Hand-over after the visit to the gift-shop chain

The customer runs shops in airports and museums and wants a tin toy bus: an airport coach in the streamlined style of the 1950s, cream over red, with bright trim. Buyers should be able to look through the windows and see seats and a driver's place. It is a toy for children of four and over, and collectors will buy it too. Plan for 100,000 a year.

How it is used: a child presses on the roof, pushes the bus along the floor two or three times and lets go. It then runs on by itself, forwards or backwards, whichever way it was pushed. There must be nothing to replace, recharge or lose.

Targets:
- Three pushes of 0.3 m each bring it to 1 m/s, with a push of no more than 10 N.
- After release it runs at least 3 m on a hard, level floor.
- A hand pressing on the middle of the roof with 50 N leaves no lasting bend, and a snatched push under that hand does not damage the drive.
- It will hit skirting boards at 1 m/s, and must still run and look right afterwards.
- It goes into the chain's existing gift carton, 340 x 100 x 110 mm inside.
- It weighs no more than 500 g, for the carton's hanging strap.
- Edges and points comply with EN 71-1.
- It is used indoors and wiped with a damp cloth.

The maker is an ordinary metal-toy factory. It has a toolroom, presses, plastics moulding, die casting, plating, painting and assembly benches. Outside suppliers offer turned, cast, sintered, rubber, wire, spring and electrical goods.

The designer's answer:

**What the hand and the floor ask**

The carton sets the outside: 340 x 100 x 110 mm. I aim for a body 292 mm long and 84 mm wide, which leaves room for bumpers and trim.

The hardest load on the drive is a snatched push under a pressing hand. The wheelbase is 159 mm, and the middle of the roof lies about 103 mm behind the front axle, so the rear wheels carry some 65 % of the 50 N hand and the 5 N bus: about 35 N. With a friction of 0.9 on 32 mm tyres, they skid at 35 x 0.9 x 0.016 = 0.5 N m. I size the gears for that. A backward push at roof height, though, can tip up to all 55 N onto the rear wheels: 55 x 0.9 x 0.016 = 0.8 N m.

**Storing a push**

An electric motor needs cells, which the brief rules out. A spring motor needs a key, or has to be pulled back before it runs forwards. A flywheel runs on in whichever direction it was pushed, so I take a flywheel geared to the rear axle.

It has to lie under the seats. I put the interior floor at 41 mm above the ground, below the window line at 53 mm. With one gear stage of 48 to 10 teeth, a 9 mm thick flywheel would have to be about 53 mm across to store what I want, and would stand up into the windows. Three stages would turn it at 66,000 rpm, too fast for plain holes in sheet. Two stages give 4.8 x 4.8 = 23 to 1. At 1 m/s the wheels turn at about 600 rpm and the flywheel at 13,750 rpm, where its 1.8 mm journals rub at only 1.3 m/s.

The flywheel is 24 mm across and 9 mm thick and weighs 31 g. Its inertia is 2.3e-6 kg m² and its speed 1,440 rad/s, so it stores ½ x 2.3e-6 x 1,440² = 2.4 J. The moving bus adds 0.25 J. Spread over 0.9 m of pushing, that is 2.9 N plus losses.

I build the flywheel from three 3 mm steel discs. Each can be blanked with its 3 mm bore, which a press could not punch through 9 mm. They are pressed up to a collar on the shaft, and the shaft is staked over the last disc.

**Gears for the skid**

All gears have module 0.5 and run at 14.5 mm centres. The 10-tooth pinions are brass, drilled and parted off from drawn pinion rod, with a profile shift of 0.35 to limit undercut. The large gears have the opposite shift, so the centres stay standard.

The two large gears share a tooth outline but not a load. The axle gear takes the full 0.5 N m, 42 N at its pitch circle, and needs 4.5 mm of face. That is too thick to blank with such fine teeth, so it is pressed and sintered. The second gear sees a 4.8th of the torque and can be blanked from 1 mm C45 strip, two modules thick. I estimate contact stresses of 530 and 550 MPa, against about 560 MPa for the brass.

Two 0.8 mm steel plates carry all three shafts, so one set of pierced holes fixes the centres. The holes are 0.15 mm larger than the shafts and are oiled. One plate is folded into a frame. The other is a flat cover, located on the frame's tabs with 0.05 mm of play. The axle gear hangs lower than the pan's belly, so the pan has a round blister to shut it in.

**A body in panels**

I consider one deep-drawn shell. It would be 78 mm deep, would need windows pierced from four sides, and would leave the backs of the trim hard to reach. Separate panels are shallower pressings that can be painted, and fitted with their trim, on the bench. So the body has two sides, a nose, a tail and a roof, all in soft DC01 steel: 0.3 mm for sides and roof, 0.25 mm for the ends. Screws would show, and welding would burn the paint. I use tabs 3 mm wide, which pass through slots and are folded behind them.

The hand's load goes from the domed roof to the sides' top flanges, down the sides to the pan's rim, and through the motor frame, its cover and a front bracket to the axles. The pan is 0.5 mm steel, drawn, with six ribs across its belly. The axles are 3 mm steel wire. The rear one bends most: 18 N a wheel, 20 mm outside the motor plate, gives 360 N mm, or about 135 MPa. A backward push that tips all 55 N onto the rear wheels makes it 27.5 x 20 = 550 N mm, and the tyres' grip bends it at right angles to that as well: 550 x √(1 + 0.9²) = 740 N mm, or about 280 MPa.

The windows are clear moulded polystyrene. Each side has one strip with seven panes that stand in the openings. The windscreen and rear window are trapped when the roof closes. Inside, a folded floor carries six rows of seats, the driver's seat and the dashboard.

For the period look I add four roof fins with red lenses, two roof hatches, a destination sign with a bright hood behind it, waist and sill strips, headlamps, and ribbed red lamps at the corners. The bright pieces are pressed steel, nickel-plated. At 100,000 a year, dies and moulds suit all of these.

The wheels are moulded polypropylene with natural-rubber tyres stretched over them. They press onto knurled axle ends, and each bore is blind, so the axle's end stops the wheel at the right depth. The tyres, the sintered gear, the pinions, axles and shafts come from suppliers, as do two brass spacers on the rear axle. The right one limits the axle's play to the left.

**Order of assembly**

1. Press gears, pinions and discs onto their shafts. Set the shafts in the frame, close the cover, oil and spin, then slip a spacer onto each end of the rear axle.
2. Fit tyres and hubcaps to the wheels.
3. Tab the motor and front bracket to the pan, pass the front axle through, and press on the wheels.
4. Tab seats to the floor, and the floor to the pan.
5. Fit glazing and strips to the sides, lamps and bumpers to the ends, and fins, lenses, hatches and sign to the roof, while their backs are open.
6. Join the sides and ends, drop in the end windows, and close the roof over them.
7. Lower the body onto the pan and fold the last tabs underneath.

**Check against the brief**

The clutch, the stronger tabs and the blunted pan edge called for below are not in the model that follows yet, and hold up its release.

- Push to 1 m/s with 10 N at most: 2.9 N before losses. To be tested with the losses.
- Run of 3 m: the 2.6 J in hand allows a mean drag of about 0.9 N. To be tested.
- Forwards and backwards, nothing to replace or charge: met, as the flywheel needs no cells or key. Nothing to lose: missed while small pieces can be pulled off, as told below.
- 50 N on the roof: the hand stresses the rear axle to about 135 MPa. Its C10C wire has no yield strength set yet, and has to be ordered drawn hard enough to stand the backward push too, with the drive's torque added. The 280 MPa of a backward push under that hand is to be tested. The thin panels and the pan are to be tested.
- Snatched push: missed. At 0.5 N m the estimate is 550 MPa against 560 MPa. That is a thin margin, to be tested. A backward push or a hand right over the rear axle would exceed it. The axle gear needs a clutch that slips between 0.16 N m, a 10 N push, and 0.35 N m, where the stress falls to 550 x √(0.35 / 0.5) = 460 MPa. Its spring has only 1.5 mm between the two large gears now, so its room in the motor and the torque at which it slips are still to be proved.
- Skirting board at 1 m/s: the tyres skid and the bumper takes the 0.25 J of the moving bus. To be tested.
- Carton: met, at 305.4 mm over the bumpers, 88.4 mm wide and 94.5 mm over the fins.
- Mass of 500 g: not shown yet, at 491 g without the clutch and the paint. With a 0.6 mm pan it would be 511 g. Leaving out one flywheel disc would save only 10 g of that and cost a third of the stored energy. I keep the disc and make the pan of 0.5 mm steel, which saves 254 cm² x 0.01 cm x 7.85 g/cm³ = 20 g but has to pass the 50 N test. That leaves 9 g for the clutch and the paint together, and the bus is to be weighed again with both. If they take more, the motor's plates have to be lightened with holes.
- Look: cream roof, red body and bright trim, met. The seats and the driver's place are in view looking down through the windows; in a level view only the tops of the seat backs and part of the steering wheel show.
- EN 71-1 edges and points: to be tested. Cut edges of the bright trim are blunted, not hemmed. The bumpers' free lower edge is hemmed, because fingers can get under it and a bare edge of 0.4 mm sheet could cut them. The hem is 1.8 mm high and lies on the inside. The pan's bare 0.5 mm edge stands out 1.2 mm along the sides, and has to be rounded or turned under as well.
- Damp cloth: the outside steel is painted, nickelled or zinc-plated. To be tested.

There are some other weak spots. Headlamps, hubcaps, hatches and the sign's hood hang on two tabs each, and I estimate that they pull off at 40 to 60 N, so the bus is not for children under three and must carry the warning about small parts. A child of four can do that too. The 90 N pull of EN 71-1 is set only for under-threes, but the brief wants nothing to lose, so these pieces need more or wider tabs before release, and then a pull test. The blister under the axle gear clears the ground by only 2.1 mm, which suits hard floors but not deep carpet.

design.py (build123d, millimetres) builds the pieces and their assembly, and ends with product, the parts list, where each made piece names the folder of its shop programs. Its other words: bodies: what moves as one, the first standing still; joins: how the copies of a body hold; joints: a tree, each at 0 in the pose drawn; couples: gears, screws, belts and cables; rolls: how it runs on the floor; order: each copy with the way it comes from, and how far; show: about six seconds of the product at work; set: formed after fitting; along: threaded on before the wire is fixed; carries: the load of its use; yearly: how many are made in a year; spec: the ratings, loads, sizes and flows of such a product. Part 1 of 2:

FILE: design.py
"""Tinplate airport bus with a flywheel drive. The nose points to -x."""
from collections import namedtuple
from functools import cache
from math import acos, asin, cos, degrees, pi, radians, sin, sqrt, tan

from build123d import *


# Sheet and tabs
TIN, BODY_T, BUMPER_T, PAN_T, FRAME_T = 0.25, 0.3, 0.4, 0.5, 0.8  # BODY_T is for the roof and sides
TAB_W, TAB_LEG, SLOT_PLAY = 3, 2.2, 0.2
PLAY = 0.1  # between loose pressings and mouldings
SKIRT = 6  # a form's walls run this far past the trim line, for the tabs
EDGE_R, EMBOSS, EMBOSS_TAPER = 0.8, 0.45, 62
WALL, DRAFT = 1.2, 1  # mouldings

# Sides. The right one mirrors the left
HALF, SILL_Z, WAIST_Z, EAVE_Z, LEAN = 42, 12.5, 53, 79, 3
SIDE_FRONT, SIDE_REAR, PILLAR_TOP, SIDE_R = -124.5, 117, -114.5, 2.5
FLANGE, EAVE_FLANGE, ARCH_FLANGE = 4, 7, 1.8
FRONT_AXLE, REAR_AXLE = -99.5, 59.5
ARCH_W, ARCH_LEAN, ARCH_R, ARCH_TOPS = 39, 8, 7, (30, 27.5)
WINDOWS, WINDOW_X, WINDOW_PITCH = 6, -76.3, 34.8
WINDOW_L, WINDOW_H, WINDOW_R, WINDOW_SILL, SURROUND = 31, 14.5, 2.5, 2.7, 1.3
CAB_FOOT, CAB_HEAD, CAB_REAR, CAB_H = -117, -109.5, -97, 20
VENT_L, VENT_H, VENT_UP = 31, 5, 21.5
BEAD_W, DOOR_X, DOOR_BEAD = 2, -94.3, (34.5, 44.5)
BROW_W, BROW = 3, ((-120.5, 30), (-108, 33.5), (-95, 34))
SWAGE = ((-77, 30), (112, 30))
SILL_TABS, EAVE_TABS = (-68, -20, 28, 98), (-89, -25, 38, 100)
KEEPERS = (-104, -55, 7, 68, 110)  # roof tabs that stay straight, behind the glazing
PANE_RIM, PANE_GAP, PANE_HEAD, PANE_LEAD = 1.5, 0.15, 0.9, 0.4
CATCH_L, CATCH_W, CATCH_H = 5, 1, 0.3  # a mock catch at the foot of each pane but the cab's
NOTCH_W, NOTCH_H = 10, 6.5  # in the glazing's head: lets a blade behind each roof tab

# Bright strips: middle x and z, tabs from the middle
Strip = namedtuple("Strip", "length width x z tabs grooves")
WAIST_STRIP = Strip(235, 6.4, -3, 49, (-105, -35, 35, 105), 2)
LONG_SILL = Strip(115, 4.5, -20, 19, (-51, 0, 51), 1)
SHORT_SILL = Strip(34, 4.5, 98.5, 19, (-11.5, 11.5), 1)
STRIP_H, STRIP_CORNER, STRIP_EDGE, FLUTE_R, FLUTE_DEEP, FLUTE_PITCH = 1.5, 1, 0.8, 0.7, 0.5, 2.2

# Nose and tail, each measured from its own tip
NOSE_X, TAIL_X = -145, 147
END_HALF, BOW_R, CORNER_R, SHOULDER_R = 41, 170, 17, 1.5
LEDGE, END_TABS = 5, (20, 46)
LAMP_Z, LAMP_L, LAMP_H, LAMP_OUT, LAMP_RIBS, LAMP_TURNS = 42.5, 15, 6.5, 0.6, 5, (62, 45)
LAMP_FLANGE, LAMP_GAP = 1, 0.4
BEZEL_R, BEZEL_OUT, BEZEL_H = 15.4, 2.2, 11
LOUVRES, LOUVRE_Z, LOUVRE_PITCH, LOUVRE_R = 5, 20.5, 3.2, 1.3
HEADLAMP_D, HEADLAMP_H, HEADLAMP_Y, HEADLAMP_Z, HEADLAMP_RIM = 11, 2.2, 26, 27, 1.5
GROOVE_R, GROOVE_DEEP = 1.2, 0.35  # in the face of a headlamp
TRIM_L, TRIM_W, TRIM_H, TRIM_Z, TRIM_TAB = 48, 6, 2.2, 38.5, 12
BUMPER_TOP, BUMPER_STEP, BUMPER_FOOT, BUMPER_WRAP = 17.5, 14, 10.5, 16
BUMPER_OUT, BUMPER_HALF, BUMPER_R, BUMPER_LIP, BUMPER_EDGE, BUMPER_HEM = 5.5, 43, 19, 1.2, 1.6, 1.8
BUMPER_TAB, WRAP_TAB, WRAP_SLOT = 15, 72, (49, 80)  # y of the middle tabs; angles round the corner of the end tabs and their slots

# End windows: tip and corner radius at the eaves, rake of the rear edge
WINDSCREEN, REAR_WINDOW = (13.7, 17, PILLAR_TOP - SIDE_FRONT), (7.7, 20, 0.5)
SCREEN_TIP, SCREEN_HALF, SCREEN_FRAME, SCREEN_STEP, SCREEN_BAR, SCREEN_R = 1.4, 40, 3, 0.6, 2, 3
SCREEN_TUCK, LUG_Y, LUG_W, LUG_H = 1.6, 16, 5, 2

# Roof
ROOF_Z, ROOF_HALF, CROWN_R, EAVE_R, PEAK_Z = 90.5, 39, 130, 7.5, 76
ROOF_FRONT, ROOF_REAR, ROOF_CORNERS, DROOPS = -133.5, 140, (17, 20), (38, 55)
FIN_FRONT, FIN_REAR, FIN_Y, FIN_L = -110.5, 115.5, 24.5, 54.5
FIN_MOUTH, FIN_TIP, FIN_TABS = (4.5, 6.4), (1.1, 1.3), (6, 42)  # half width and height; tabs from the mouth
LENS_L, LENS_W, LENS_H, LENS_NOSE = 11.5, 8, 5.7, 7
LENS_IN, LENS_SUNK, LENS_TILT, LENS_STUD = 2.5, 2.5, 10, -5.5
POCKET_GAP, POCKET_SLOPE = 0.25, 0.6  # the roof is sunk round each lens, not pierced
HATCH_X, HATCH_L, HATCH_W, HATCH_H, HATCH_CORNER, HATCH_EDGE = (-48.5, 82.5), 35, 27, 2.8, 4, 2.2
SIGN_X, SIGN_T, SIGN_W, SIGN_TOP, SIGN_EDGE, HOOD_REAR = -128.5, 3.5, 19, 91.5, 1.5, -115.5
HOOD_TAB, PEG_D, PEG_X = -121, 2, -123

# Chassis pan
BELLY_Z, BELLY_HALF, BELLY_GAP, BELLY_CORNER, BELLY_EDGE = 7, 39, 21.5, 5, 2.5
BELLY_FRONT, BELLY_REAR, BELLY_WAIST, WELL_Y, RIM_R = -134, 136, 24.5, 28, 0.8
PAN_LEDGE = 1.2  # the rim stands out beyond the walls, whose tabs pass through closed slots
RIB_L, RIB_W, RIB_H, RIB_X = 62, 9, 1.5, (-68, -38, -8, 22, 88, 118)  # across the belly
BLISTER_R = 13.9  # shuts the axle gear in

# Wheels
TYRE_D, TYRE_W, TYRE_EDGE, WHEEL_Y = 32, 8, 2, 39
TREADS, TREAD_W, TREAD_DEEP, TREAD_L, SIDEWALL_D, SIDEWALL_RIB = 36, 0.6, 0.8, 1.8, 25.5, 0.3
RING_D, RING_T, CAP_D, CAP_H, CAP_DOME = 21.5, 1, 14.5, 3, 14
RIM_D, RIM_T, LIP_H, LIP_T, CAP_SUNK = 18.5, 0.9, 1, 0.8, 0.6
HUB_D, HUB_SEAT, SLEEVE_D = 6.5, 9, 5  # past its seat the hub runs on as a thinner sleeve, clear of the pan
WHEEL_RIBS, WHEEL_RIB_T, WHEEL_RIB_H = 6, 0.9, 6  # tie the hub to the rim, either side of the hubcap's tabs
AXLE_D, STUB_D, STUB_L, STEP_L = 3, 2.7, 8, 0.3
BRACKET_HALF, BRACKET_L, BRACKET_TOP, SPACER_D, SPACER_L = 22, 14, 22, 4, 8
RUN, FLOAT, HUB_FLOAT = 0.15, 0.2, 0.4  # bearing play; end float a side in the motor and at the wheels
GRIP, HUB_GRIP, STRETCH = 0.1, 0.04, 0.8  # interference in metal and plastic (on the diameter) and in rubber (on the radius)
# Seats of gears, pinions and discs have a straight knurl, drawn plain over its crests. The wheels' is crossed, and its crests stand 0.2 further

# Flywheel motor: two stages of 48 to 10 teeth, 23 to 1, between two plates that carry all three shafts
MODULE, GEAR_TEETH, PINION_TEETH, SHIFT, BACKLASH = 0.5, 48, 10, 0.35, 0.05  # the backlash comes off the gears
AXLE_GEAR_W, AXLE_GEAR_BORE, GEAR_T, LAY_GEAR_BORE, GEAR_GAP = 4.5, 3.1, 1, 2.5, 1.5  # the lay gear is blanked from strip two modules thick
PINION_BORE, LAY_PINION_L, FLY_PINION_L = 2, 7, 10
STAGE_ANGLES, JOURNAL_D, JOURNAL_L, SHAFT_CHAMFER = (25, 0), 1.8, 2, 0.2
COLLAR_OUT, COLLAR_L, STAKE_D, STAKE_L = 0.7, 1.2, 3.8, 1
DISCS, DISC_D, DISC_T, DISC_BORE = 3, 24, 3, 3
MOTOR_HALF, MOTOR_FRONT, MOTOR_REAR, MOTOR_TOP = 13, 17.5, 78, 30
MOTOR_FEET, COVER_TAB_Z, COVER_EAR, COVER_PLAY = (32, 74), 20, 3, 0.05

# Interior
FLOOR_Z, FLOOR_HALF, FLOOR_FLANGE, FLOOR_SETBACK = 41, 36, 6, 6
FLANGE_FROM, FLANGE_TO, PAD_HALF, RELIEF = -126, 128, 37.5, 1.5
LEGS = ((-122, 8, SILL_Z), (-46.5, 16, BELLY_Z + PAN_T), (93.5, 16, BELLY_Z + PAN_T))  # x, width and foot of each pair
DASH_HALF, DASH_RISE, DASH_SHELF, DASH_TILT, COLUMN_AT = 27, 10.5, 15, 10, 9.5
SEAT_X, SEAT_Y, SEAT_W, DRIVER_X, DRIVER_Y, DRIVER_W = -64, 21, 26, -111.5, -20, 15
SEAT_H, SEAT_L, BACK_L, BACK_ANGLE, BACK_R = 4.5, 10, 13.5, 60, 3
HELM_D, HELM_RIM, SPOKES, COLUMN_D, COLUMN_H = 18, 2, 3, 4, 6
STUD_D, STUD_HEAD, STUD_HEAD_H, STAKING_HOLE = 2.5, 4, 1, 8

AXLE_Z, PAN_TOP, CENTRES = TYRE_D / 2, BELLY_Z + PAN_T, MODULE * (GEAR_TEETH + PINION_TEETH) / 2
AXLE = Vector(REAR_AXLE, 0, AXLE_Z)
LAY = AXLE + Vector(-CENTRES, 0, 0).rotate(Axis.Y, STAGE_ANGLES[0])
FLY = LAY + Vector(-CENTRES, 0, 0).rotate(Axis.Y, STAGE_ANGLES[1])
SHOULDER, AXLE_L = MOTOR_HALF - FLOAT, 2 * (WHEEL_Y - CAP_SUNK - WALL)  # the axle's ends bottom in the wheels
LAY_GEAR_Y = SHOULDER - LAY_PINION_L
AXLE_GEAR_Y, DISC_Y = LAY_GEAR_Y + GEAR_GAP, STAKE_L + DISCS * DISC_T - SHOULDER
NOSE_L, TAIL_L = SIDE_FRONT - NOSE_X, TAIL_X - SIDE_REAR
X, Y, Z = Vector(1, 0, 0), Vector(0, 1, 0), Vector(0, 0, 1)
BOTH, ON_FLOOR = (-1, 1), (Align.CENTER, Align.CENTER, Align.MIN)
NOSE, TAIL = Location((NOSE_X, 0, 0)), Location((TAIL_X, 0, 0), (0, 0, 180))
UPPER = Plane((0, -HALF, WAIST_Z), X, (-Y).rotate(Axis.X, -LEAN))  # the window band of the left side


# Tabs and slots. A site is where a tab leaves its edge: z along the tab, x the way it is folded.
def site(root, way, fold):
    return Plane(root, fold, way).location


def tab_length(grip, t=TIN):
    return grip + t / 2 + TAB_LEG - (2 - pi / 2) * t


def tabs(sites, grip, folded, t=TIN):
    """Tabs that pass through grip of other pieces and are folded flat behind them."""
    with BuildPart() as tab:
        with BuildSketch(Plane.XZ):
            with BuildLine():
                if folded:
                    FilletPolyline((0, -t), (0, grip + t / 2), (TAB_LEG, grip + t / 2), radius=t)
                else:
                    Line((0, -t), (0, tab_length(grip, t)))
            trace(line_width=t)
        extrude(amount=TAB_W / 2, both=True)
    return [place * tab.part for place in sites]


def slots(sites, places=(Location(),), t=TIN, play=SLOT_PLAY):
    """The tab's back locates; on the side of its fold the slot has room for the bend."""
    back, front = t / 2 + play, max(t / 2 + play, t)
    slot = Pos((front - back) / 2, 0) * Face.make_rect(back + front, TAB_W + 2 * play)
    return [place * at * slot for place in places for at in sites]


def stud(seat, grip, staked):
    """A plastic stud that passes down through the sheet and is hot staked under it"""
    with BuildPart() as part:
        with BuildSketch(seat):
            Circle(STUD_D / 2)
        extrude(amount=(grip + STUD_HEAD_H * (1 if staked else (STUD_HEAD / STUD_D) ** 2)) / seat.z_dir.Z, dir=-Z)
        if staked:
            with BuildSketch(seat.offset(-grip)):
                Circle(STUD_HEAD / 2)
            extrude(amount=-STUD_HEAD_H)
    return part.part


def pierce(holes, reach=1.5):
    if holes:
        extrude([Pos(f.normal_at() * -reach) * f for f in holes], amount=2 * reach, mode=Mode.SUBTRACT)


def emboss(faces, inset, height=EMBOSS):
    """Raises sloped pads on a form; with an inset, on the inner face of the sheet."""
    sunk = inset / sin(radians(EMBOSS_TAPER))
    add([Solid.extrude_taper(Pos(f.normal_at() * -sunk) * f, f.normal_at() * (height + sunk - inset), EMBOSS_TAPER) for f in faces])


def folded_section(points, t):
    """Section of a bent sheet about its middle line; every inside radius is one thickness."""
    with BuildSketch() as section:
        with BuildLine():
            FilletPolyline(*points, radius=1.5 * t)
        trace(line_width=t)
    return section.sketch


def end_plan(tip, half, corner, back, inset=0, draft=0):
    """Plan of a bowed end that points to -x. With draft, its flanks have their width halfway to the back."""
    flank = [(x, half - inset + (x - back / 2) * tan(radians(draft))) for x in (back, -back)]
    with BuildSketch() as plan:
        with Locations((tip + BOW_R, 0)):
            Circle(BOW_R - inset)
        Polygon(*flank, *[(x, -y) for x, y in reversed(flank)], align=None, mode=Mode.INTERSECT)
        fillet([v for v in plan.vertices() if abs(v.Y) > 1 and v.X < back - 1], corner - inset)
    return plan.sketch


def on_bow(y, z):
    """Frame on the nose's skin: z out of it, x up."""
    out = (-X).rotate(Axis.Z, -degrees(asin(y / BOW_R)))
    return Plane(Vector(BOW_R, 0, z) + out * BOW_R, Z, out).location


# Roof and its fittings
def on_roof(x, y):
    """Point on the front slope of the roof, and the way out of it."""
    radius = DROOPS[0] - CROWN_R + sqrt(CROWN_R**2 - y**2)
    out = Z.rotate(Axis.Y, degrees(asin((x - FIN_FRONT) / radius)))
    return Vector(FIN_FRONT, y, ROOF_Z - DROOPS[0]) + out * radius, out


FIN_UPS = [Z.rotate(Axis.X, s * degrees(asin(FIN_Y / CROWN_R))) for s in BOTH]
FINS = [Plane(Vector(x, 0, ROOF_Z - CROWN_R) + up * CROWN_R, way, up).location for x, way in ((FIN_FRONT, X), (FIN_REAR, -X)) for up in FIN_UPS]
LENS_SEAT = Plane((0, 0, -PLAY), X.rotate(Axis.Y, -LENS_TILT), Z.rotate(Axis.Y, -LENS_TILT))  # the floor of a pocket, in a fin's frame
LENS_FOOT = Plane(LENS_SEAT.location * Pos(LENS_STUD, 0))
HATCHES = [Location((x, 0, ROOF_Z)) for x in HATCH_X]
FIN_TAPER = (FIN_MOUTH[0] - FIN_TIP[0]) / (FIN_L - FIN_TIP[0])
FIN_SITES = [site((x, s * (FIN_MOUTH[0] - TIN / 2 - FIN_TAPER * x), 0), -Z, (FIN_TAPER * k, s * k, 0)) for x, k in zip(FIN_TABS, BOTH) for s in BOTH]
HATCH_SITES = [site((s * (HATCH_L - TIN) / 2, 0, 0), -Z, s * X) for s in BOTH]
HOOD_SITES = [site(root, -out, -s * Y) for s in BOTH for root, out in [on_roof(HOOD_TAB, s * (SIGN_W - TIN) / 2)]]
ROOF_SITES, KEEPER_SITES = ([site((x, s * (ROOF_HALF - BODY_T / 2), EAVE_Z), -Z, -s * Y) for s in BOTH for x in row] for row in (EAVE_TABS, KEEPERS))


@cache
def roof_form(inset=0):
    with BuildPart() as form:
        for x, droop, way in zip((FIN_FRONT, FIN_REAR), DROOPS, BOTH):
            with BuildSketch(Plane.YZ.offset(x), mode=Mode.PRIVATE) as crown:
                with Locations((0, ROOF_Z - CROWN_R)):
                    Circle(CROWN_R - inset)
                with Locations((0, ROOF_Z)):
                    Rectangle(2 * HALF, 2 * droop, mode=Mode.INTERSECT)
            revolve(crown.sketch, Axis((x, 0, ROOF_Z - droop), way * Y), 90)
        extrude(crown.sketch, amount=FIN_REAR - FIN_FRONT, dir=-X)
        with BuildSketch(Plane.XY.offset(PEAK_Z - SKIRT)):
            add(end_plan(ROOF_FRONT, ROOF_HALF, ROOF_CORNERS[0], 2 * TAIL_X, inset))
            add(end_plan(-ROOF_REAR, ROOF_HALF, ROOF_CORNERS[1], 2 * TAIL_X, inset), rotation=180, mode=Mode.INTERSECT)
        extrude(amount=ROOF_Z, mode=Mode.INTERSECT)
        walls = [f for f in form.faces() if abs(f.normal_at().Z) < 0.01]
        fillet([e for f in walls for e in f.edges() if e.bounding_box().min.Z > PEAK_Z - SKIRT + 1], EAVE_R - inset)
        pocket = Solid.make_loft([(LENS_SEAT.location * Pos(0, 0, z - inset) * lens_plan(-POCKET_GAP - POCKET_SLOPE * (z + inset))).outer_wire() for z in (0, LENS_SUNK)])
        add([place * pocket for place in FINS], mode=Mode.SUBTRACT)
    return form.part


def lens_plan(inset):
    with BuildSketch() as plan:
        with BuildLine():
            nose = EllipticalCenterArc((LENS_NOSE - LENS_L, 0), LENS_NOSE - inset, LENS_W / 2 - inset, 90, arc_size=180)
            Polyline(nose @ 1, (LENS_IN - inset, inset - LENS_W / 2), (LENS_IN - inset, LENS_W / 2 - inset), nose @ 0)
        make_face()
    return plan.face()


def roof_holes():
    peg = Face(Wire.make_circle(PEG_D / 2 + PLAY, Plane(on_roof(PEG_X, 0)[0])))
    lenses = [place * Face(Wire.make_circle(STUD_D / 2 + PLAY, LENS_FOOT)) for place in FINS]
    return [*slots(FIN_SITES, FINS), *slots(HATCH_SITES, HATCHES), *slots(HOOD_SITES), *lenses, peg]


def make_roof(folded=True, holes=roof_holes):
    with BuildPart() as roof:
        add(roof_form())
        add(roof_form(BODY_T), mode=Mode.SUBTRACT)
        with BuildSketch(Plane.XZ):  # the rim dips to a peak over the windscreen
            Polygon((TAIL_X, EAVE_Z), (PILLAR_TOP, EAVE_Z), (ROOF_FRONT - 1, PEAK_Z), (ROOF_FRONT - 1, 0), (TAIL_X, 0), align=None)
        extrude(amount=HALF, both=True, mode=Mode.SUBTRACT)
        pierce(holes(), 3)
        add(tabs(ROOF_SITES, BODY_T, folded, BODY_T) + tabs(KEEPER_SITES, BODY_T, False, BODY_T))
    return roof.part


def fin_form(inset=0):
    """A tapering arch, closed at its tip by a dome."""
    tip = FIN_L - FIN_TIP[0]
    with BuildPart() as form:
        for x, (half, height) in ((0, FIN_MOUTH), (tip, FIN_TIP)):
            with BuildSketch(Plane.YZ.offset(x)):
                with BuildLine():
                    arch = CenterArc((0, height - half), half - inset, 0, 180)
                    Polyline(arch @ 1, (inset - half, -SKIRT), (half - inset, -SKIRT), arch @ 0)
                make_face()
        loft()
        revolve(form.faces().sort_by(Axis.X)[-1].split(Plane.XZ), Axis((tip, 0, 0), Z), 180)
    return form.part


def make_fin(folded=True):
    with BuildPart() as fin:
        add(fin_form())
        add(fin_form(TIN), mode=Mode.SUBTRACT)
        split(bisect_by=Plane.XY)
        add(tabs(FIN_SITES, BODY_T + PLAY, folded))
    return fin.part


def lens_form(inset):
    """A bullet on a skirt."""
    axis = Pos(0, 0, LENS_H - LENS_W / 2)
    with BuildPart() as form:
        revolve(axis * lens_plan(inset).split(Plane.XZ, Keep.BOTTOM), Axis(axis.position, X), 180)
        loft([axis * lens_plan(inset), Pos(0, 0, -LENS_SUNK) * lens_plan(inset - PLAY / 2)])
    return form.part


def make_fin_lens(staked=True):
    """It stands in a pocket of the roof, with its end under the fin and a stud staked below."""
    with BuildPart() as lens:
        with BuildSketch(Plane.XY.offset(LENS_H)), Locations((LENS_FOOT.origin.X, 0)):  # a cross rib carries the stud
            Rectangle(WALL, 2 * LENS_W)
        extrude(amount=-LENS_H - LENS_SUNK, taper=DRAFT)
        with Locations((LENS_FOOT.origin.X, 0, -LENS_SUNK)):
            Cone(STUD_D / 2 + PLAY, STUD_D / 2 + 2 * PLAY, LENS_H + LENS_SUNK, align=ON_FLOOR)
        add(lens_form(WALL / 2), mode=Mode.INTERSECT)
        add(lens_form(0) - lens_form(WALL))
        split(bisect_by=LENS_SEAT)
        add(stud(LENS_FOOT, BODY_T, staked))
    return lens.part


def lid_form(length, width, corner, height, edge, inset):
    """A shallow cover with a rounded edge."""
    with BuildPart() as form:
        with BuildSketch(Plane.XY.offset(-SKIRT)):
            RectangleRounded(length - 2 * inset, width - 2 * inset, corner - inset)
        extrude(amount=SKIRT + height - inset)
        fillet(form.edges().group_by(Axis.Z)[-1], edge - inset)
    return form.part


def hatch_form(inset=0):
    return lid_form(HATCH_L, HATCH_W, HATCH_CORNER, HATCH_H, HATCH_EDGE, inset)


def make_hatch(folded=True):
    with BuildPart() as hatch:
        add(hatch_form())
        add(hatch_form(TIN), mode=Mode.SUBTRACT)
        with Locations((0, 0, -CROWN_R)):
            Cylinder(CROWN_R, 2 * HATCH_L, rotation=(0, 90, 0), mode=Mode.SUBTRACT)
        add(tabs(HATCH_SITES, BODY_T + PLAY / 2, folded))
    return hatch.part


def hood_form(inset=0):
    length = 2 * (HOOD_REAR - SIGN_X)
    return Pos(SIGN_X, 0, SIGN_TOP - SKIRT) * lid_form(length, SIGN_W, SIGN_EDGE + 0.5, SKIRT, SIGN_EDGE, inset)


def make_sign_hood(folded=True):
    with BuildPart() as hood:
        add(hood_form())
        add(hood_form(TIN), mode=Mode.SUBTRACT)
        split(bisect_by=Plane.YZ.offset(SIGN_X + SIGN_T))
        add(roof_form(), mode=Mode.SUBTRACT)
        add(tabs(HOOD_SITES, BODY_T + PLAY, folded))
    return hood.part

def sign_seat():
    point, out = on_roof(SIGN_X + SIGN_T, 0)
    return Plane(point, z_dir=out)


def make_sign():
    with BuildPart() as sign:
        with BuildSketch(Plane.XY.offset(SIGN_TOP - 2 * SKIRT)):
            with Locations((SIGN_X + SIGN_T / 2 - PLAY, 0)):
                RectangleRounded(SIGN_T + PLAY, SIGN_W, 1)
        extrude(amount=2 * SKIRT, taper=DRAFT)
        fillet(sign.edges().group_by(Axis.Z)[-1], 0.7)
        with Locations((PEG_X - 0.5, 0, SIGN_TOP - TIN - PLAY / 2)):  # tail under the hood
            Box(PEG_D + 2, PEG_D + 1, SKIRT, align=(Align.CENTER, Align.CENTER, Align.MAX))
        split(bisect_by=sign_seat())
        with Locations(on_roof(PEG_X, 0)[0]):
            Cylinder(PEG_D / 2, 3)
    return sign.part


# Sides, their glazing and strips
def strip_place(strip, side=-1):
    return Plane((strip.x, side * HALF, strip.z), -side * X, side * Y).location


def strip_sites(strip):
    return [site((x, s * (strip.width - TIN) / 2, 0), -Z, s * Y) for s in BOTH for x in strip.tabs]

def strip_form(strip, inset=0):
    with BuildPart() as form:
        add(lid_form(strip.length, strip.width, STRIP_CORNER, STRIP_H, STRIP_EDGE, inset))
        with Locations((0, 0, STRIP_H + FLUTE_R - FLUTE_DEEP)), GridLocations(0, FLUTE_PITCH, 1, strip.grooves):
            Cylinder(FLUTE_R + inset, 2 * strip.length, rotation=(0, 90, 0), mode=Mode.SUBTRACT)
    return form.part


def make_strip(strip, folded=True, upper_grip=BODY_T):
    sites, count = strip_sites(strip), len(strip.tabs)
    with BuildPart() as part:
        add(strip_form(strip))
        add(strip_form(strip, TIN), mode=Mode.SUBTRACT)
        split(bisect_by=Plane.XY)
        add(tabs(sites[:count], BODY_T, folded) + tabs(sites[count:], upper_grip, folded))
    return part.part


def make_waist_strip(folded=True):
    return make_strip(WAIST_STRIP, folded, BODY_T + PANE_GAP + WALL)  # its upper tabs close over the glazing


def make_long_sill(folded=True):
    return make_strip(LONG_SILL, folded)


def make_short_sill(folded=True):
    return make_strip(SHORT_SILL, folded)


def windows(grow=0):
    with BuildSketch(UPPER) as openings:
        Polygon((CAB_FOOT, WINDOW_SILL), (CAB_REAR, WINDOW_SILL), (CAB_REAR, WINDOW_SILL + CAB_H), (CAB_HEAD, WINDOW_SILL + CAB_H), align=None)
        with Locations(*[(WINDOW_X + k * WINDOW_PITCH, WINDOW_SILL + WINDOW_H / 2) for k in range(WINDOWS)]):
            Rectangle(WINDOW_L, WINDOW_H)
        fillet(openings.vertices(), WINDOW_R)
        if grow:
            offset(amount=grow)
    return openings.sketch.faces()


SIDE_SITES = [site((x, BODY_T / 2 - HALF, SILL_Z), -Z, Y) for x in SILL_TABS]


def arches(grow=0):
    with BuildSketch() as both:
        for x, top in zip((FRONT_AXLE, REAR_AXLE), ARCH_TOPS):
            with Locations((x, 0)):
                Trapezoid(ARCH_W + 2 * (grow + SILL_Z * tan(radians(ARCH_LEAN))), top + grow, 90 - ARCH_LEAN, align=(Align.CENTER, Align.MIN))
        fillet(both.vertices().filter_by_position(Axis.Y, SILL_Z, WAIST_Z), ARCH_R + grow)
    return both.sketch


@cache
def side_form(inset=0):
    """The left side: a shallow tray, flanged at the top, at both ends and round the wheel arches."""
    foot, top = SILL_Z - SKIRT, EAVE_Z + SKIRT
    with BuildPart() as form:
        with BuildSketch(Plane.XZ.offset(HALF - 2 * SKIRT)) as outline:
            Polygon((SIDE_FRONT, foot), (SIDE_REAR, foot), (SIDE_REAR, EAVE_Z), (PILLAR_TOP, EAVE_Z), (SIDE_FRONT, WAIST_Z), align=None)
            fillet(outline.vertices().filter_by_position(Axis.Y, SILL_Z, top), SIDE_R)
            add(arches(), mode=Mode.SUBTRACT)
            if inset:
                offset(amount=-inset)
        extrude(amount=3 * SKIRT)
        with BuildSketch(Plane.YZ) as section:
            skin = inset - HALF
            Polygon((skin, 0), (0, 0), (0, top), (skin + (top - WAIST_Z) * tan(radians(LEAN)), top), (skin, WAIST_Z), align=None)
            fillet(section.vertices().filter_by_position(Axis.Y, WAIST_Z - 1, WAIST_Z + 1), SKIRT)
        extrude(amount=TAIL_X, both=True, mode=Mode.INTERSECT)
        walls = [f for f in form.faces() if abs(f.normal_at().Y) < 0.01]
        fillet([e for f in walls for e in f.edges() if e.bounding_box().max.Y < SKIRT - HALF - 1], EDGE_R - inset)
        with BuildSketch(UPPER, mode=Mode.PRIVATE) as upper:
            with Locations(*[(WINDOW_X + k * WINDOW_PITCH, VENT_UP) for k in range(WINDOWS)]):
                SlotOverall(VENT_L, VENT_H)
            with Locations((DOOR_X, WINDOW_SILL + CAB_H / 2)):
                SlotCenterToCenter(CAB_H, BEAD_W, rotation=90)
        with BuildSketch(Plane.XZ.offset(HALF), mode=Mode.PRIVATE) as lower:
            SlotArc(Edge.make_three_point_arc(*BROW), BROW_W)
            SlotArc(Edge.make_line(*SWAGE), BROW_W)
        with BuildSketch(Plane.XZ.offset(HALF), mode=Mode.PRIVATE) as door:
            SlotArc(Edge.make_line(*[(DOOR_X, z) for z in DOOR_BEAD]), BEAD_W)
        emboss([*windows(SURROUND), *upper.sketch.faces(), *lower.sketch.faces()], inset)
        emboss(door.sketch.faces(), inset, EMBOSS - PLAY)
    return form.part


def side_holes():
    strips = [slot for strip in (WAIST_STRIP, LONG_SILL, SHORT_SILL) for slot in slots(strip_sites(strip), [strip_place(strip)])]
    ends = slots(end_sites(NOSE_L), [NOSE]) + slots(end_sites(TAIL_L), [TAIL])
    return [*windows(), *strips, *[slot for slot in ends + slots(ROOF_SITES + KEEPER_SITES, t=BODY_T) if slot.center().Y < 0]]


@cache
def make_left_side(folded=True, holes=side_holes):
    with BuildPart() as side:
        add(side_form())
        add(side_form(BODY_T), mode=Mode.SUBTRACT)
        with BuildPart(mode=Mode.SUBTRACT):
            Box(2 * TAIL_X, 2 * (HALF - FLANGE), ROOF_Z, align=ON_FLOOR)
            with BuildSketch(Plane.XY.offset(WAIST_Z)), Locations(((PILLAR_TOP + SIDE_REAR) / 2, FLANGE - HALF)):  # the top flange is wider, for the roof's slots
                Trapezoid(SIDE_REAR - PILLAR_TOP - 2 * SIDE_R - 1, EAVE_FLANGE - FLANGE, 60, align=(Align.CENTER, Align.MIN))
            extrude(amount=ROOF_Z, mode=Mode.SUBTRACT)
        split(bisect_by=Plane.XY.offset(SILL_Z))
        extrude(Plane.XZ * arches(EDGE_R), amount=HALF - ARCH_FLANGE, dir=-Y, mode=Mode.SUBTRACT)
        pierce(holes(), 1)
        add(tabs(SIDE_SITES, PAN_T, folded, BODY_T))
    return side.part


def make_right_side(*stage):
    return make_left_side(*stage).mirror(Plane.XZ)


GLAZING = UPPER.offset(-BODY_T - PANE_GAP).location
RIGHT_GLAZING = Location((GLAZING.position.X, -GLAZING.position.Y, GLAZING.position.Z), (90 + LEAN, 0, 0))


@cache
def make_left_glazing():
    tab_row = WAIST_STRIP.z + WAIST_STRIP.width / 2 - WAIST_Z
    foot, head, proud = tab_row - 2, EAVE_Z - WAIST_Z - PANE_HEAD, PANE_GAP + BODY_T + EMBOSS
    with BuildPart() as glazing:
        with BuildSketch():
            Polygon((SIDE_FRONT + 2, foot), (SIDE_REAR - 1.5, foot), (SIDE_REAR - 1.5, head), (PILLAR_TOP + 2, head), align=None)
            with Locations(*[(WAIST_STRIP.x + x, tab_row - TIN) for x in WAIST_STRIP.tabs]):
                Rectangle(TAB_W + 2 * SLOT_PLAY, 1, mode=Mode.SUBTRACT)
        extrude(amount=-WALL)
        chamfer(glazing.edges().group_by(Axis.Y)[-1].sort_by(Axis.Z)[0], PANE_LEAD)  # leads the keepers in
        with BuildSketch(), Locations(*[(x, head) for x in EAVE_TABS]):
            RectangleRounded(NOTCH_W, 2 * NOTCH_H, WALL)
        extrude(amount=-WALL, mode=Mode.SUBTRACT)
        with BuildSketch():  # the rim of each pane stands in its window
            add([UPPER.to_local_coords(f) for f in windows(-SLOT_PLAY)])
            add([UPPER.to_local_coords(f) for f in windows(-SLOT_PLAY - PANE_RIM)], mode=Mode.SUBTRACT)
        extrude(amount=proud)
        with Locations(*[(WINDOW_X + k * WINDOW_PITCH, WINDOW_SILL + SLOT_PLAY + PANE_RIM / 2, proud) for k in range(WINDOWS)]):
            Box(CATCH_L, CATCH_W, CATCH_H, align=ON_FLOOR)
    return glazing.part


def make_right_glazing():
    return make_left_glazing().mirror(Plane.XY)


# Nose, tail and what they carry
CORNER = Vector(BOW_R - sqrt((BOW_R - CORNER_R) ** 2 - (END_HALF - CORNER_R) ** 2), END_HALF - CORNER_R)
BEZEL = CORNER + Vector(-1, 1).normalized() * BEZEL_OUT
LAMP_ARC = degrees(asin((LAMP_L / 2 + PLAY) / BEZEL_R))
HEADLAMPS = [on_bow(s * HEADLAMP_Y, HEADLAMP_Z) * Rot(0, 0, turn) for s, turn in zip(BOTH, (0, 180))]
HEADLAMP_SITES = [site((s * (HEADLAMP_D / 2 - TIN * 0.75), 0, 0), -Z, s * X) for s in BOTH]
TRIM_SITES = [site((on_bow(y, 0).position.X, y, TRIM_Z + s * (TRIM_W - TIN) / 2), X, s * Z) for s in BOTH for y in (-TRIM_TAB, TRIM_TAB)]
SHELF_Z = BUMPER_TOP - BUMPER_T / 2
BUMPER_SITES = [site((on_bow(y, 0).position.X - PLAY, y, SHELF_Z), X, -Z) for y in (-BUMPER_TAB, BUMPER_TAB)]
WRAP_SITES = [site(Vector(CORNER.X, s * CORNER.Y, SHELF_Z) - way * (CORNER_R + PLAY), way, -Z) for s in BOTH for way in [X.rotate(Axis.Z, -s * WRAP_TAB)]]
FOOT_SITES = [site((at * Pos(0, 0, -TIN / 2)).position, -Z, -at.z_axis.direction) for at in (on_bow(s * BUMPER_TAB, SILL_Z) for s in BOTH)]
LUGS = [Plane(at.position, at.z_axis.direction, -Z).location * Pos(-SCREEN_TIP - WALL / 2 - PLAY, 0) for at in (on_bow(s * LUG_Y, WAIST_Z) for s in BOTH)]


def end_sites(length):
    return [site((length, s * (END_HALF - TIN / 2), z), X, -s * Y) for s in BOTH for z in END_TABS]


def lamp_places(turn):
    return [Location((BEZEL.X, s * BEZEL.Y, LAMP_Z), (0, 0, s * (180 - turn))) for s in BOTH]


@cache
def end_form(length, louvres, inset=0):
    with BuildPart() as form:
        with BuildSketch():
            add(end_plan(0, END_HALF, CORNER_R, length + SKIRT, inset))
        extrude(amount=WAIST_Z - inset)
        fillet(form.edges().group_by(Axis.Z)[-1].sort_by(Axis.X)[:-1], SHOULDER_R - inset)
        for s in BOTH:
            with Locations((BEZEL.X, s * BEZEL.Y, LAMP_Z)):
                bezel = Cylinder(BEZEL_R - inset, BEZEL_H - 2 * inset, rotation=(0, 0, -s * 45), mode=Mode.PRIVATE)
            add(bezel.fillet(LOUVRE_R + 0.2 - inset, bezel.edges().filter_by(GeomType.CIRCLE)))
            with Locations(*[(BEZEL.X, s * BEZEL.Y, LOUVRE_Z + k * LOUVRE_PITCH) for k in range(louvres)]):
                Torus(BEZEL_R - LOUVRE_R, LOUVRE_R - inset, rotation=(0, 0, -s * 45))
        split(bisect_by=Plane.YZ.offset(length + SKIRT), keep=Keep.BOTTOM)
    return form.part


def corner_opening(start, end, way, centre=BEZEL, radius=BEZEL_R, z=LAMP_Z, height=LAMP_H + 2 * PLAY):
    """A window in each corner between two angles from the tip, punched along way; a lamp's, unless sizes are given."""
    faces = []
    for s in BOTH:
        a, b = (Vector(centre.X - radius * cos(radians(k)), s * (centre.Y + radius * sin(radians(k))), z) for k in (start, end))
        faces.append(Face.make_rect(height, (b - a).cross(way).length, Plane((a + b) / 2, Z, way)))
    return faces


def end_holes():
    wraps = corner_opening(*WRAP_SLOT, Y, CORNER, CORNER_R, SHELF_Z, BUMPER_T + 2 * SLOT_PLAY)  # long, so that the bumper slides on
    return [place * Face.make_rect(WALL + 2 * PLAY, LUG_W + 2 * SLOT_PLAY) for place in LUGS] + slots(BUMPER_SITES, t=BUMPER_T) + wraps


def nose_holes():
    turn = LAMP_TURNS[0]
    return end_holes() + corner_opening(turn - LAMP_ARC, turn + LAMP_ARC, Y) + slots(HEADLAMP_SITES, HEADLAMPS) + slots(TRIM_SITES)


def tail_holes():
    turn = LAMP_TURNS[1]
    return end_holes() + corner_opening(turn - LAMP_ARC, turn + 0.2, X) + corner_opening(turn - 0.2, turn + LAMP_ARC, Y)


def make_end(length, louvres, holes, folded):
    with BuildPart() as end:
        add(end_form(length, louvres))
        add(end_form(length, louvres, TIN), mode=Mode.SUBTRACT)
        split(bisect_by=Plane.XY.offset(SILL_Z))
        split(bisect_by=Plane.YZ.offset(length), keep=Keep.BOTTOM)
        extrude(end_plan(0, END_HALF, CORNER_R, 2 * length, LEDGE), amount=EAVE_Z, dir=Z, mode=Mode.SUBTRACT)
        pierce(holes, LEDGE)
        add(tabs(end_sites(length), BODY_T, folded) + tabs(FOOT_SITES, PAN_T, folded))
    return end.part


def make_nose(folded=True, holes=nose_holes):
    return make_end(NOSE_L, 1, holes(), folded)


def make_tail(folded=True, holes=tail_holes):
    return make_end(TAIL_L, LOUVRES, holes(), folded)


def make_corner_lamp():
    pitch, seat = LAMP_H / LAMP_RIBS, BEZEL_R - TIN - PLAY / 2
    with BuildPart() as lamp:
        with BuildSketch(Plane.XZ):
            with Locations((seat + LAMP_OUT, 0)), GridLocations(0, pitch, 1, LAMP_RIBS):
                Ellipse(EMBOSS, 0.45 * pitch)
            with Locations((seat, 0)):
                Rectangle(2 * (TIN + LAMP_OUT), LAMP_H)
        revolve(axis=Axis.Z)
        Box(2 * BEZEL_R, LAMP_L, LAMP_H, align=(Align.MIN, Align.CENTER, Align.CENTER), mode=Mode.INTERSECT)
        with BuildSketch():  # flange behind the panel
            Circle(seat)
            Circle(seat - WALL, mode=Mode.SUBTRACT)
            Rectangle(BEZEL_R, LAMP_L + 2 * LAMP_FLANGE, align=(Align.MIN, Align.CENTER), mode=Mode.INTERSECT)
        extrude(amount=LAMP_H / 2 + LAMP_FLANGE * 0.6, both=True)
    return lamp.part


def headlamp_form(inset=0):
    with BuildPart() as form:
        with Locations((0, 0, -SKIRT)):
            Cylinder(HEADLAMP_D / 2 - inset, SKIRT + HEADLAMP_H - inset, align=ON_FLOOR)
        fillet(form.edges().sort_by(Axis.Z)[-1], EDGE_R - inset)
        with Locations((0, 0, HEADLAMP_H + GROOVE_R - GROOVE_DEEP)):
            Torus(HEADLAMP_D / 2 - HEADLAMP_RIM - GROOVE_DEEP, GROOVE_R + inset, mode=Mode.SUBTRACT)
    return form.part


def make_cap(form, seat, sites, grip, folded):
    """A round pressing whose wall ends on seat and runs on as two tabs."""
    with BuildPart() as cap:
        add(form())
        add(form(TIN), mode=Mode.SUBTRACT)
        with BuildPart(mode=Mode.SUBTRACT):
            add(seat)
            if not folded:
                with Locations((0, 0, sites[0].position.Z)):
                    Box(TYRE_D, TAB_W, 2 * tab_length(grip), mode=Mode.SUBTRACT)
        if folded:
            add(tabs(sites, grip, folded))
    return cap.part


def make_headlamp(folded=True):
    """Its rim follows the nose round the corner."""
    nose = extrude(end_plan(0, END_HALF, CORNER_R, NOSE_L, -PLAY / 5), WAIST_Z, Z)
    return make_cap(headlamp_form, HEADLAMPS[0].inverse() * nose, HEADLAMP_SITES, TIN + PLAY / 5, folded)


def trim_form(inset=0):
    with BuildPart() as form:
        with BuildSketch(Plane.YZ.offset(SKIRT + TRIM_H)):
            with Locations((0, TRIM_Z)):
                SlotOverall(TRIM_L - 2 * inset, TRIM_W - 2 * inset)
        extrude(amount=-3 * SKIRT)
        extrude(end_plan(-TRIM_H, END_HALF, CORNER_R / 2, NOSE_L, inset), amount=WAIST_Z, dir=Z, mode=Mode.INTERSECT)
        fillet(form.faces().sort_by(Axis.X)[0].edges(), SHOULDER_R - inset)
    return form.part


def make_nose_trim(folded=True):
    with BuildPart() as trim:
        add(trim_form())
        add(trim_form(TIN), mode=Mode.SUBTRACT)
        extrude(end_plan(0, END_HALF, CORNER_R, NOSE_L), amount=WAIST_Z, dir=Z, mode=Mode.SUBTRACT)
        add(tabs(TRIM_SITES, TIN + PLAY, folded))
    return trim.part


def bumper_form(inset=0):
    with BuildPart() as form:
        for lip, top in ((0, BUMPER_TOP), (BUMPER_LIP, BUMPER_STEP)):
            with BuildPart() as roll:
                extrude(end_plan(-BUMPER_OUT, BUMPER_HALF, BUMPER_R, TAIL_L, inset - lip), amount=top - inset, dir=Z)
                fillet(roll.edges().group_by(Axis.Z)[-1].sort_by(Axis.X)[:-1], BUMPER_EDGE - inset)
    return form.part


def make_bumper(folded=True):
    with BuildPart() as bumper:
        add(bumper_form())
        add(bumper_form(BUMPER_T), mode=Mode.SUBTRACT)
        for inset, mode in ((BUMPER_T / 2, Mode.ADD), (2 * BUMPER_T, Mode.SUBTRACT)):  # the lower edge is hemmed inwards; its fold is drawn square
            extrude(end_plan(-BUMPER_OUT, BUMPER_HALF, BUMPER_R, TAIL_L, inset - BUMPER_LIP), amount=BUMPER_FOOT + BUMPER_HEM, dir=Z, mode=mode)
        with BuildSketch(Plane.XZ), Locations((BUMPER_WRAP, BUMPER_FOOT)):
            RectangleRounded(TAIL_L, WAIST_Z, EDGE_R, align=(Align.MAX, Align.MIN))
        extrude(amount=2 * HALF, both=True, mode=Mode.INTERSECT)
        extrude(end_plan(0, END_HALF, CORNER_R, TAIL_L, -PLAY / 2), amount=WAIST_Z, dir=Z, mode=Mode.SUBTRACT)
        add(tabs(BUMPER_SITES + WRAP_SITES, TIN + 2 * PLAY, folded, BUMPER_T))
    return bumper.part


def screen_form(screen, inset=0):
    with BuildPart() as form:
        for z, tip, half, corner in ((WAIST_Z, SCREEN_TIP, SCREEN_HALF, CORNER_R - 1), (EAVE_Z + SCREEN_TUCK, screen[0], ROOF_HALF - 0.6, screen[1])):
            with BuildSketch(Plane.XY.offset(z)):
                add(end_plan(tip, half, corner, 2 * NOSE_L, inset, DRAFT))
        loft()
        split(bisect_by=Plane((2 * NOSE_L, 0, EAVE_Z + SCREEN_TUCK - PLAY), z_dir=Z.rotate(Axis.Y, -DRAFT)), keep=Keep.BOTTOM)
    return form.part


def screen_edge(screen, length):
    """The plane of the pillar that the window closes on; it faces the tip."""
    return Plane((length - PLAY, 0, WAIST_Z), z_dir=(WAIST_Z - EAVE_Z, 0, screen[2]))


def make_screen(screen, length):
    low, high, rake = WAIST_Z + SCREEN_FRAME, PEAK_Z - 1, screen[2] / (EAVE_Z - WAIST_Z)
    with BuildPart() as panes:  # sunk in a frame, either side of the centre bar
        with BuildSketch(Plane.XZ.offset(SCREEN_BAR / 2)) as pane:
            edge = [(length - SCREEN_FRAME + rake * (z - WAIST_Z), z) for z in (low, high)]
            Polygon((-SKIRT, low), *edge, (-SKIRT, high), align=None)
            fillet(pane.vertices(), SCREEN_R)
        extrude(amount=HALF)
        mirror(about=Plane.XZ)
        add(screen_form(screen, SCREEN_STEP), mode=Mode.SUBTRACT)
    with BuildPart() as window:
        add(screen_form(screen))
        add(panes.part, mode=Mode.SUBTRACT)
        add(screen_form(screen, WALL + SCREEN_STEP), mode=Mode.SUBTRACT)
        split(bisect_by=screen_edge(screen, length))
        with Locations(*LUGS):
            Box(WALL - PLAY, LUG_W, LUG_H, align=ON_FLOOR)
    return window.part


def make_windscreen():
    return make_screen(WINDSCREEN, NOSE_L)


def make_rear_window():
    return make_screen(REAR_WINDOW, TAIL_L - REAR_WINDOW[2])  # with a centre bar like the windscreen's


# Chassis and interior
LEG_SITES = [site((x, s * (FLOOR_HALF - TIN / 2), foot), -Z, -s * Y) for x, _, foot in LEGS for s in BOTH]
BRACKET_SITES = [site((FRONT_AXLE, s * (BRACKET_HALF - FRAME_T / 2), PAN_TOP), -Z, -s * Y) for s in BOTH]
FRAME_FEET, COVER_FEET = ([site((x, s * (MOTOR_HALF + FRAME_T / 2), PAN_TOP), -Z, s * Y) for x in MOTOR_FEET] for s in BOTH)
FRAME_SITES = [site((x, MOTOR_HALF, COVER_TAB_Z), Y, s * X) for x, s in zip((MOTOR_FRONT, MOTOR_REAR), BOTH)]
SEATS = [Location((SEAT_X + k * WINDOW_PITCH, s * SEAT_Y, FLOOR_Z)) for k in range(WINDOWS) for s in BOTH]
DRIVER = Location((DRIVER_X, DRIVER_Y, FLOOR_Z))
DASH_UP, DASH_DOWN = Z.rotate(Axis.Y, DASH_TILT), X.rotate(Axis.Y, DASH_TILT)
DASH_FOOT = Vector(NOSE_X + FLOOR_SETBACK, 0, FLOOR_Z - TIN / 2)
DASH_TOP = DASH_FOOT + Z * DASH_RISE

HELM = Plane(DASH_TOP + DASH_DOWN * COLUMN_AT + DASH_UP * TIN / 2 + Y * DRIVER_Y, DASH_DOWN, DASH_UP).location
UNDER_HELM = HELM.position - DASH_UP * (HELM.position.Z - FLOOR_Z) / DASH_UP.Z

@cache
def pan_form(inset=0):
    """All that lies above the pan's underside: a rim, and a belly that is waisted at the wheels."""
    steps = [(BELLY_FRONT, FRONT_AXLE + BELLY_GAP, BELLY_WAIST), (FRONT_AXLE + BELLY_GAP, REAR_AXLE - BELLY_GAP, BELLY_HALF),
             (REAR_AXLE - BELLY_GAP, REAR_AXLE + BELLY_GAP, BELLY_WAIST), (REAR_AXLE + BELLY_GAP, BELLY_REAR, BELLY_HALF)]
    rim = SILL_Z - PAN_T + inset
    with BuildPart() as form:
        with BuildSketch(Plane.XY.offset(BELLY_Z + inset)) as belly:
            for start, end, half in steps:
                with Locations((start, 0)):
                    Rectangle(end - start, 2 * half, align=(Align.MIN, Align.CENTER))
            fillet(belly.vertices().group_by(Axis.X)[-1], 2 * BELLY_CORNER)
            fillet(belly.vertices().filter_by_position(Axis.X, BELLY_FRONT, REAR_AXLE + BELLY_GAP), BELLY_CORNER)
            if inset:
                offset(amount=-inset)
        extrude(amount=SILL_Z - BELLY_Z)
        fillet(form.edges().group_by(Axis.Z)[0], BELLY_EDGE - inset)
        with Locations((0, 0, rim)):
            Box(2 * (TAIL_X + SKIRT), 2 * (HALF + SKIRT), SKIRT, align=ON_FLOOR)
        fillet(form.faces().filter_by(Axis.Z).sort_by(Axis.Z)[1].inner_wires()[0].edges(), RIM_R + inset)
        with Locations((REAR_AXLE, AXLE_GEAR_Y + AXLE_GEAR_W / 2, AXLE_Z)):
            Sphere(BLISTER_R - inset)
        split(bisect_by=Plane.XY.offset(AXLE_Z), keep=Keep.BOTTOM)
        fillet(form.faces().filter_by(Axis.Z).sort_by(Axis.Z)[0].inner_wires()[0].edges(), BELLY_EDGE + inset)
        with BuildSketch(Plane((0, 0, BELLY_Z), X, -Z), mode=Mode.PRIVATE) as ribs:
            with Locations(*[(x, 0) for x in RIB_X]):
                SlotOverall(RIB_L, RIB_W, rotation=90)
        emboss(ribs.sketch.faces(), inset, RIB_H)
    return form.part


def pan_holes():
    sills = slots(SIDE_SITES, (Location(), Pos(0, 2 * HALF - BODY_T)), BODY_T)
    return sills + slots(FOOT_SITES, [NOSE, TAIL]) + slots(LEG_SITES) + slots(BRACKET_SITES + FRAME_FEET + COVER_FEET, t=FRAME_T)


def make_pan(holes=pan_holes):
    with BuildPart() as pan:
        add(pan_form())
        add(pan_form(PAN_T), mode=Mode.SUBTRACT)
        with BuildSketch() as outline:
            add(end_plan(NOSE_X, END_HALF, CORNER_R, 2 * TAIL_X, -PAN_LEDGE))
            add(end_plan(-TAIL_X, END_HALF, CORNER_R, 2 * TAIL_X, -PAN_LEDGE), rotation=180, mode=Mode.INTERSECT)
            with Locations((FRONT_AXLE, 0)):
                RectangleRounded(SIDE_REAR + PAN_LEDGE - FRONT_AXLE, 2 * (HALF + PAN_LEDGE), PAN_LEDGE, align=(Align.MIN, Align.CENTER))
            with Locations(*[(x, s * (WELL_Y + HALF / 2)) for x in (FRONT_AXLE, REAR_AXLE) for s in BOTH]):
                RectangleRounded(ARCH_W - 2, HALF, BELLY_CORNER, mode=Mode.SUBTRACT)
            fillet([v for v in outline.vertices() if abs(v.Y) > HALF and NOSE_X + NOSE_L < v.X < SIDE_REAR - 1], PAN_LEDGE)
        extrude(amount=WAIST_Z, mode=Mode.INTERSECT)
        pierce(holes(), 1)
    return pan.part


def seat_sites(width):
    return [site((0, s * (width - TIN) / 2, 0), -Z, -s * Y) for s in BOTH]


def make_seat(folded=True, width=SEAT_W):
    level, y = SEAT_H - TIN / 2, (width - TIN) / 2
    knee = Vector(SEAT_L / 2 + RELIEF, level)
    top = knee + X.rotate(Axis.Z, BACK_ANGLE) * BACK_L
    with BuildPart() as seat:
        with BuildSketch(Plane.XZ):
            add(folded_section([(SEAT_L / 2, level), knee, top], TIN))
        extrude(amount=width / 2 - 2 * TIN, both=True)
        fillet(seat.edges().filter_by(lambda e: e.length < 2 * TIN and e.center().Z > top.Y - TIN), BACK_R)
        with BuildSketch(Plane.YZ):
            add(folded_section([(-y, 0), (-y, level), (y, level), (y, 0)], TIN))
        extrude(amount=SEAT_L / 2, both=True)
        add(tabs(seat_sites(width), TIN + PLAY / 2, folded))
    return seat.part


def make_driver_seat(folded=True):
    return make_seat(folded, DRIVER_W)


def floor_plan():
    """The flat of the floor between its bends. Its corners back the four corner lamps."""
    front, rear = NOSE_X + BEZEL.X, TAIL_X - BEZEL.X
    with BuildSketch() as plan:
        with Locations(*[(x, s * BEZEL.Y) for x in (front, rear) for s in BOTH]):
            Circle(BEZEL_R - TIN - WALL - LAMP_GAP)
        Rectangle(2 * TAIL_X, 2 * (DASH_HALF + RELIEF), mode=Mode.SUBTRACT)
        with Locations((front, 0)):
            Rectangle(rear - front, 2 * PAD_HALF, align=(Align.MIN, Align.CENTER))
        with Locations((DASH_FOOT.X + RELIEF, 0)):
            Rectangle(TAIL_X - FLOOR_SETBACK - DASH_FOOT.X - RELIEF, 2 * (DASH_HALF + RELIEF), align=(Align.MIN, Align.CENTER))
        Rectangle(2 * TAIL_X, 2 * PAD_HALF, mode=Mode.INTERSECT)
        with Locations(*[((FLANGE_FROM + FLANGE_TO) / 2, s * (FLOOR_HALF - RELIEF + SKIRT)) for s in BOTH]):
            Rectangle(FLANGE_TO - FLANGE_FROM + 2 * RELIEF, 2 * SKIRT, mode=Mode.SUBTRACT)
    return plan.face()


def floor_holes():
    staking = Face(Wire.make_circle(STAKING_HOLE / 2, Plane(UNDER_HELM)))  # lets the hot tip up to the steering wheel's stud
    return [*slots(seat_sites(SEAT_W), SEATS), *slots(seat_sites(DRIVER_W), [DRIVER]), staking]


def make_floor(folded=True):
    """A channel: both long edges are turned down, and run on as three pairs of legs."""
    y, level = FLOOR_HALF - TIN / 2, FLOOR_Z - TIN / 2
    with BuildPart() as floor:
        extrude(Pos(0, 0, FLOOR_Z) * floor_plan(), amount=TIN, dir=-Z)
        for x, width, foot in (((FLANGE_FROM + FLANGE_TO) / 2, FLANGE_TO - FLANGE_FROM, FLOOR_Z - FLOOR_FLANGE), *LEGS):
            with BuildSketch(Plane.YZ.offset(x)):
                add(folded_section([(-y, foot), (-y, level), (y, level), (y, foot)], TIN))
            extrude(amount=width / 2, both=True)
        with BuildSketch(Plane.XZ):  # dashboard
            add(folded_section([(p.X, p.Z) for p in (DASH_FOOT + X * RELIEF, DASH_FOOT, DASH_TOP, DASH_TOP + DASH_DOWN * DASH_SHELF)], TIN))
        extrude(amount=DASH_HALF, both=True)
        with Locations(HELM):
            Cylinder(STUD_D / 2 + PLAY / 2, 1, mode=Mode.SUBTRACT)
        pierce(floor_holes())
        add(tabs(LEG_SITES, PAN_T, folded))
    return floor.part


def make_steering_wheel(staked=True):
    radius = (HELM_D - HELM_RIM) / 2
    with BuildPart() as wheel:
        with Locations((0, 0, COLUMN_H)):
            Torus(radius, HELM_RIM / 2)
            with PolarLocations(radius / 2, SPOKES, 60):
                Box(radius, HELM_RIM, WALL)
            Cylinder(COLUMN_D / 2, HELM_RIM / 2, align=ON_FLOOR)
        Cone(COLUMN_D / 2 - PLAY, COLUMN_D / 2, COLUMN_H, align=ON_FLOOR)
        add(stud(Plane.XY, TIN, staked))
    return wheel.part


# Wheels and axles
CAP_SITES = [site((s * (CAP_D / 2 - TIN * 0.7), 0, -CAP_SUNK), -Z, -s * X) for s in BOTH]


def make_tyre():
    """As moulded; on the rim its bore is stretched by 9 %."""
    with BuildPart() as tyre:
        with BuildSketch(Plane.XZ) as section:
            with Locations((RIM_D / 2 - STRETCH, 0)):
                Rectangle((TYRE_D - RIM_D) / 2 + STRETCH, TYRE_W, align=(Align.MIN, Align.CENTER))
            fillet(section.vertices().group_by(Axis.X)[-1], TYRE_EDGE)
            with Locations(*[(SIDEWALL_D / 2, s * TYRE_W / 2) for s in BOTH]):
                Circle(SIDEWALL_RIB)
        revolve(axis=Axis.Z)
        with PolarLocations(TYRE_D / 2, TREADS, 180 / TREADS):
            with Locations((0, 0, TYRE_W / 2), (0, 0, -TYRE_W / 2)):
                Box(2 * TREAD_DEEP, TREAD_W, 2 * TREAD_L, mode=Mode.SUBTRACT)
    return tyre.part
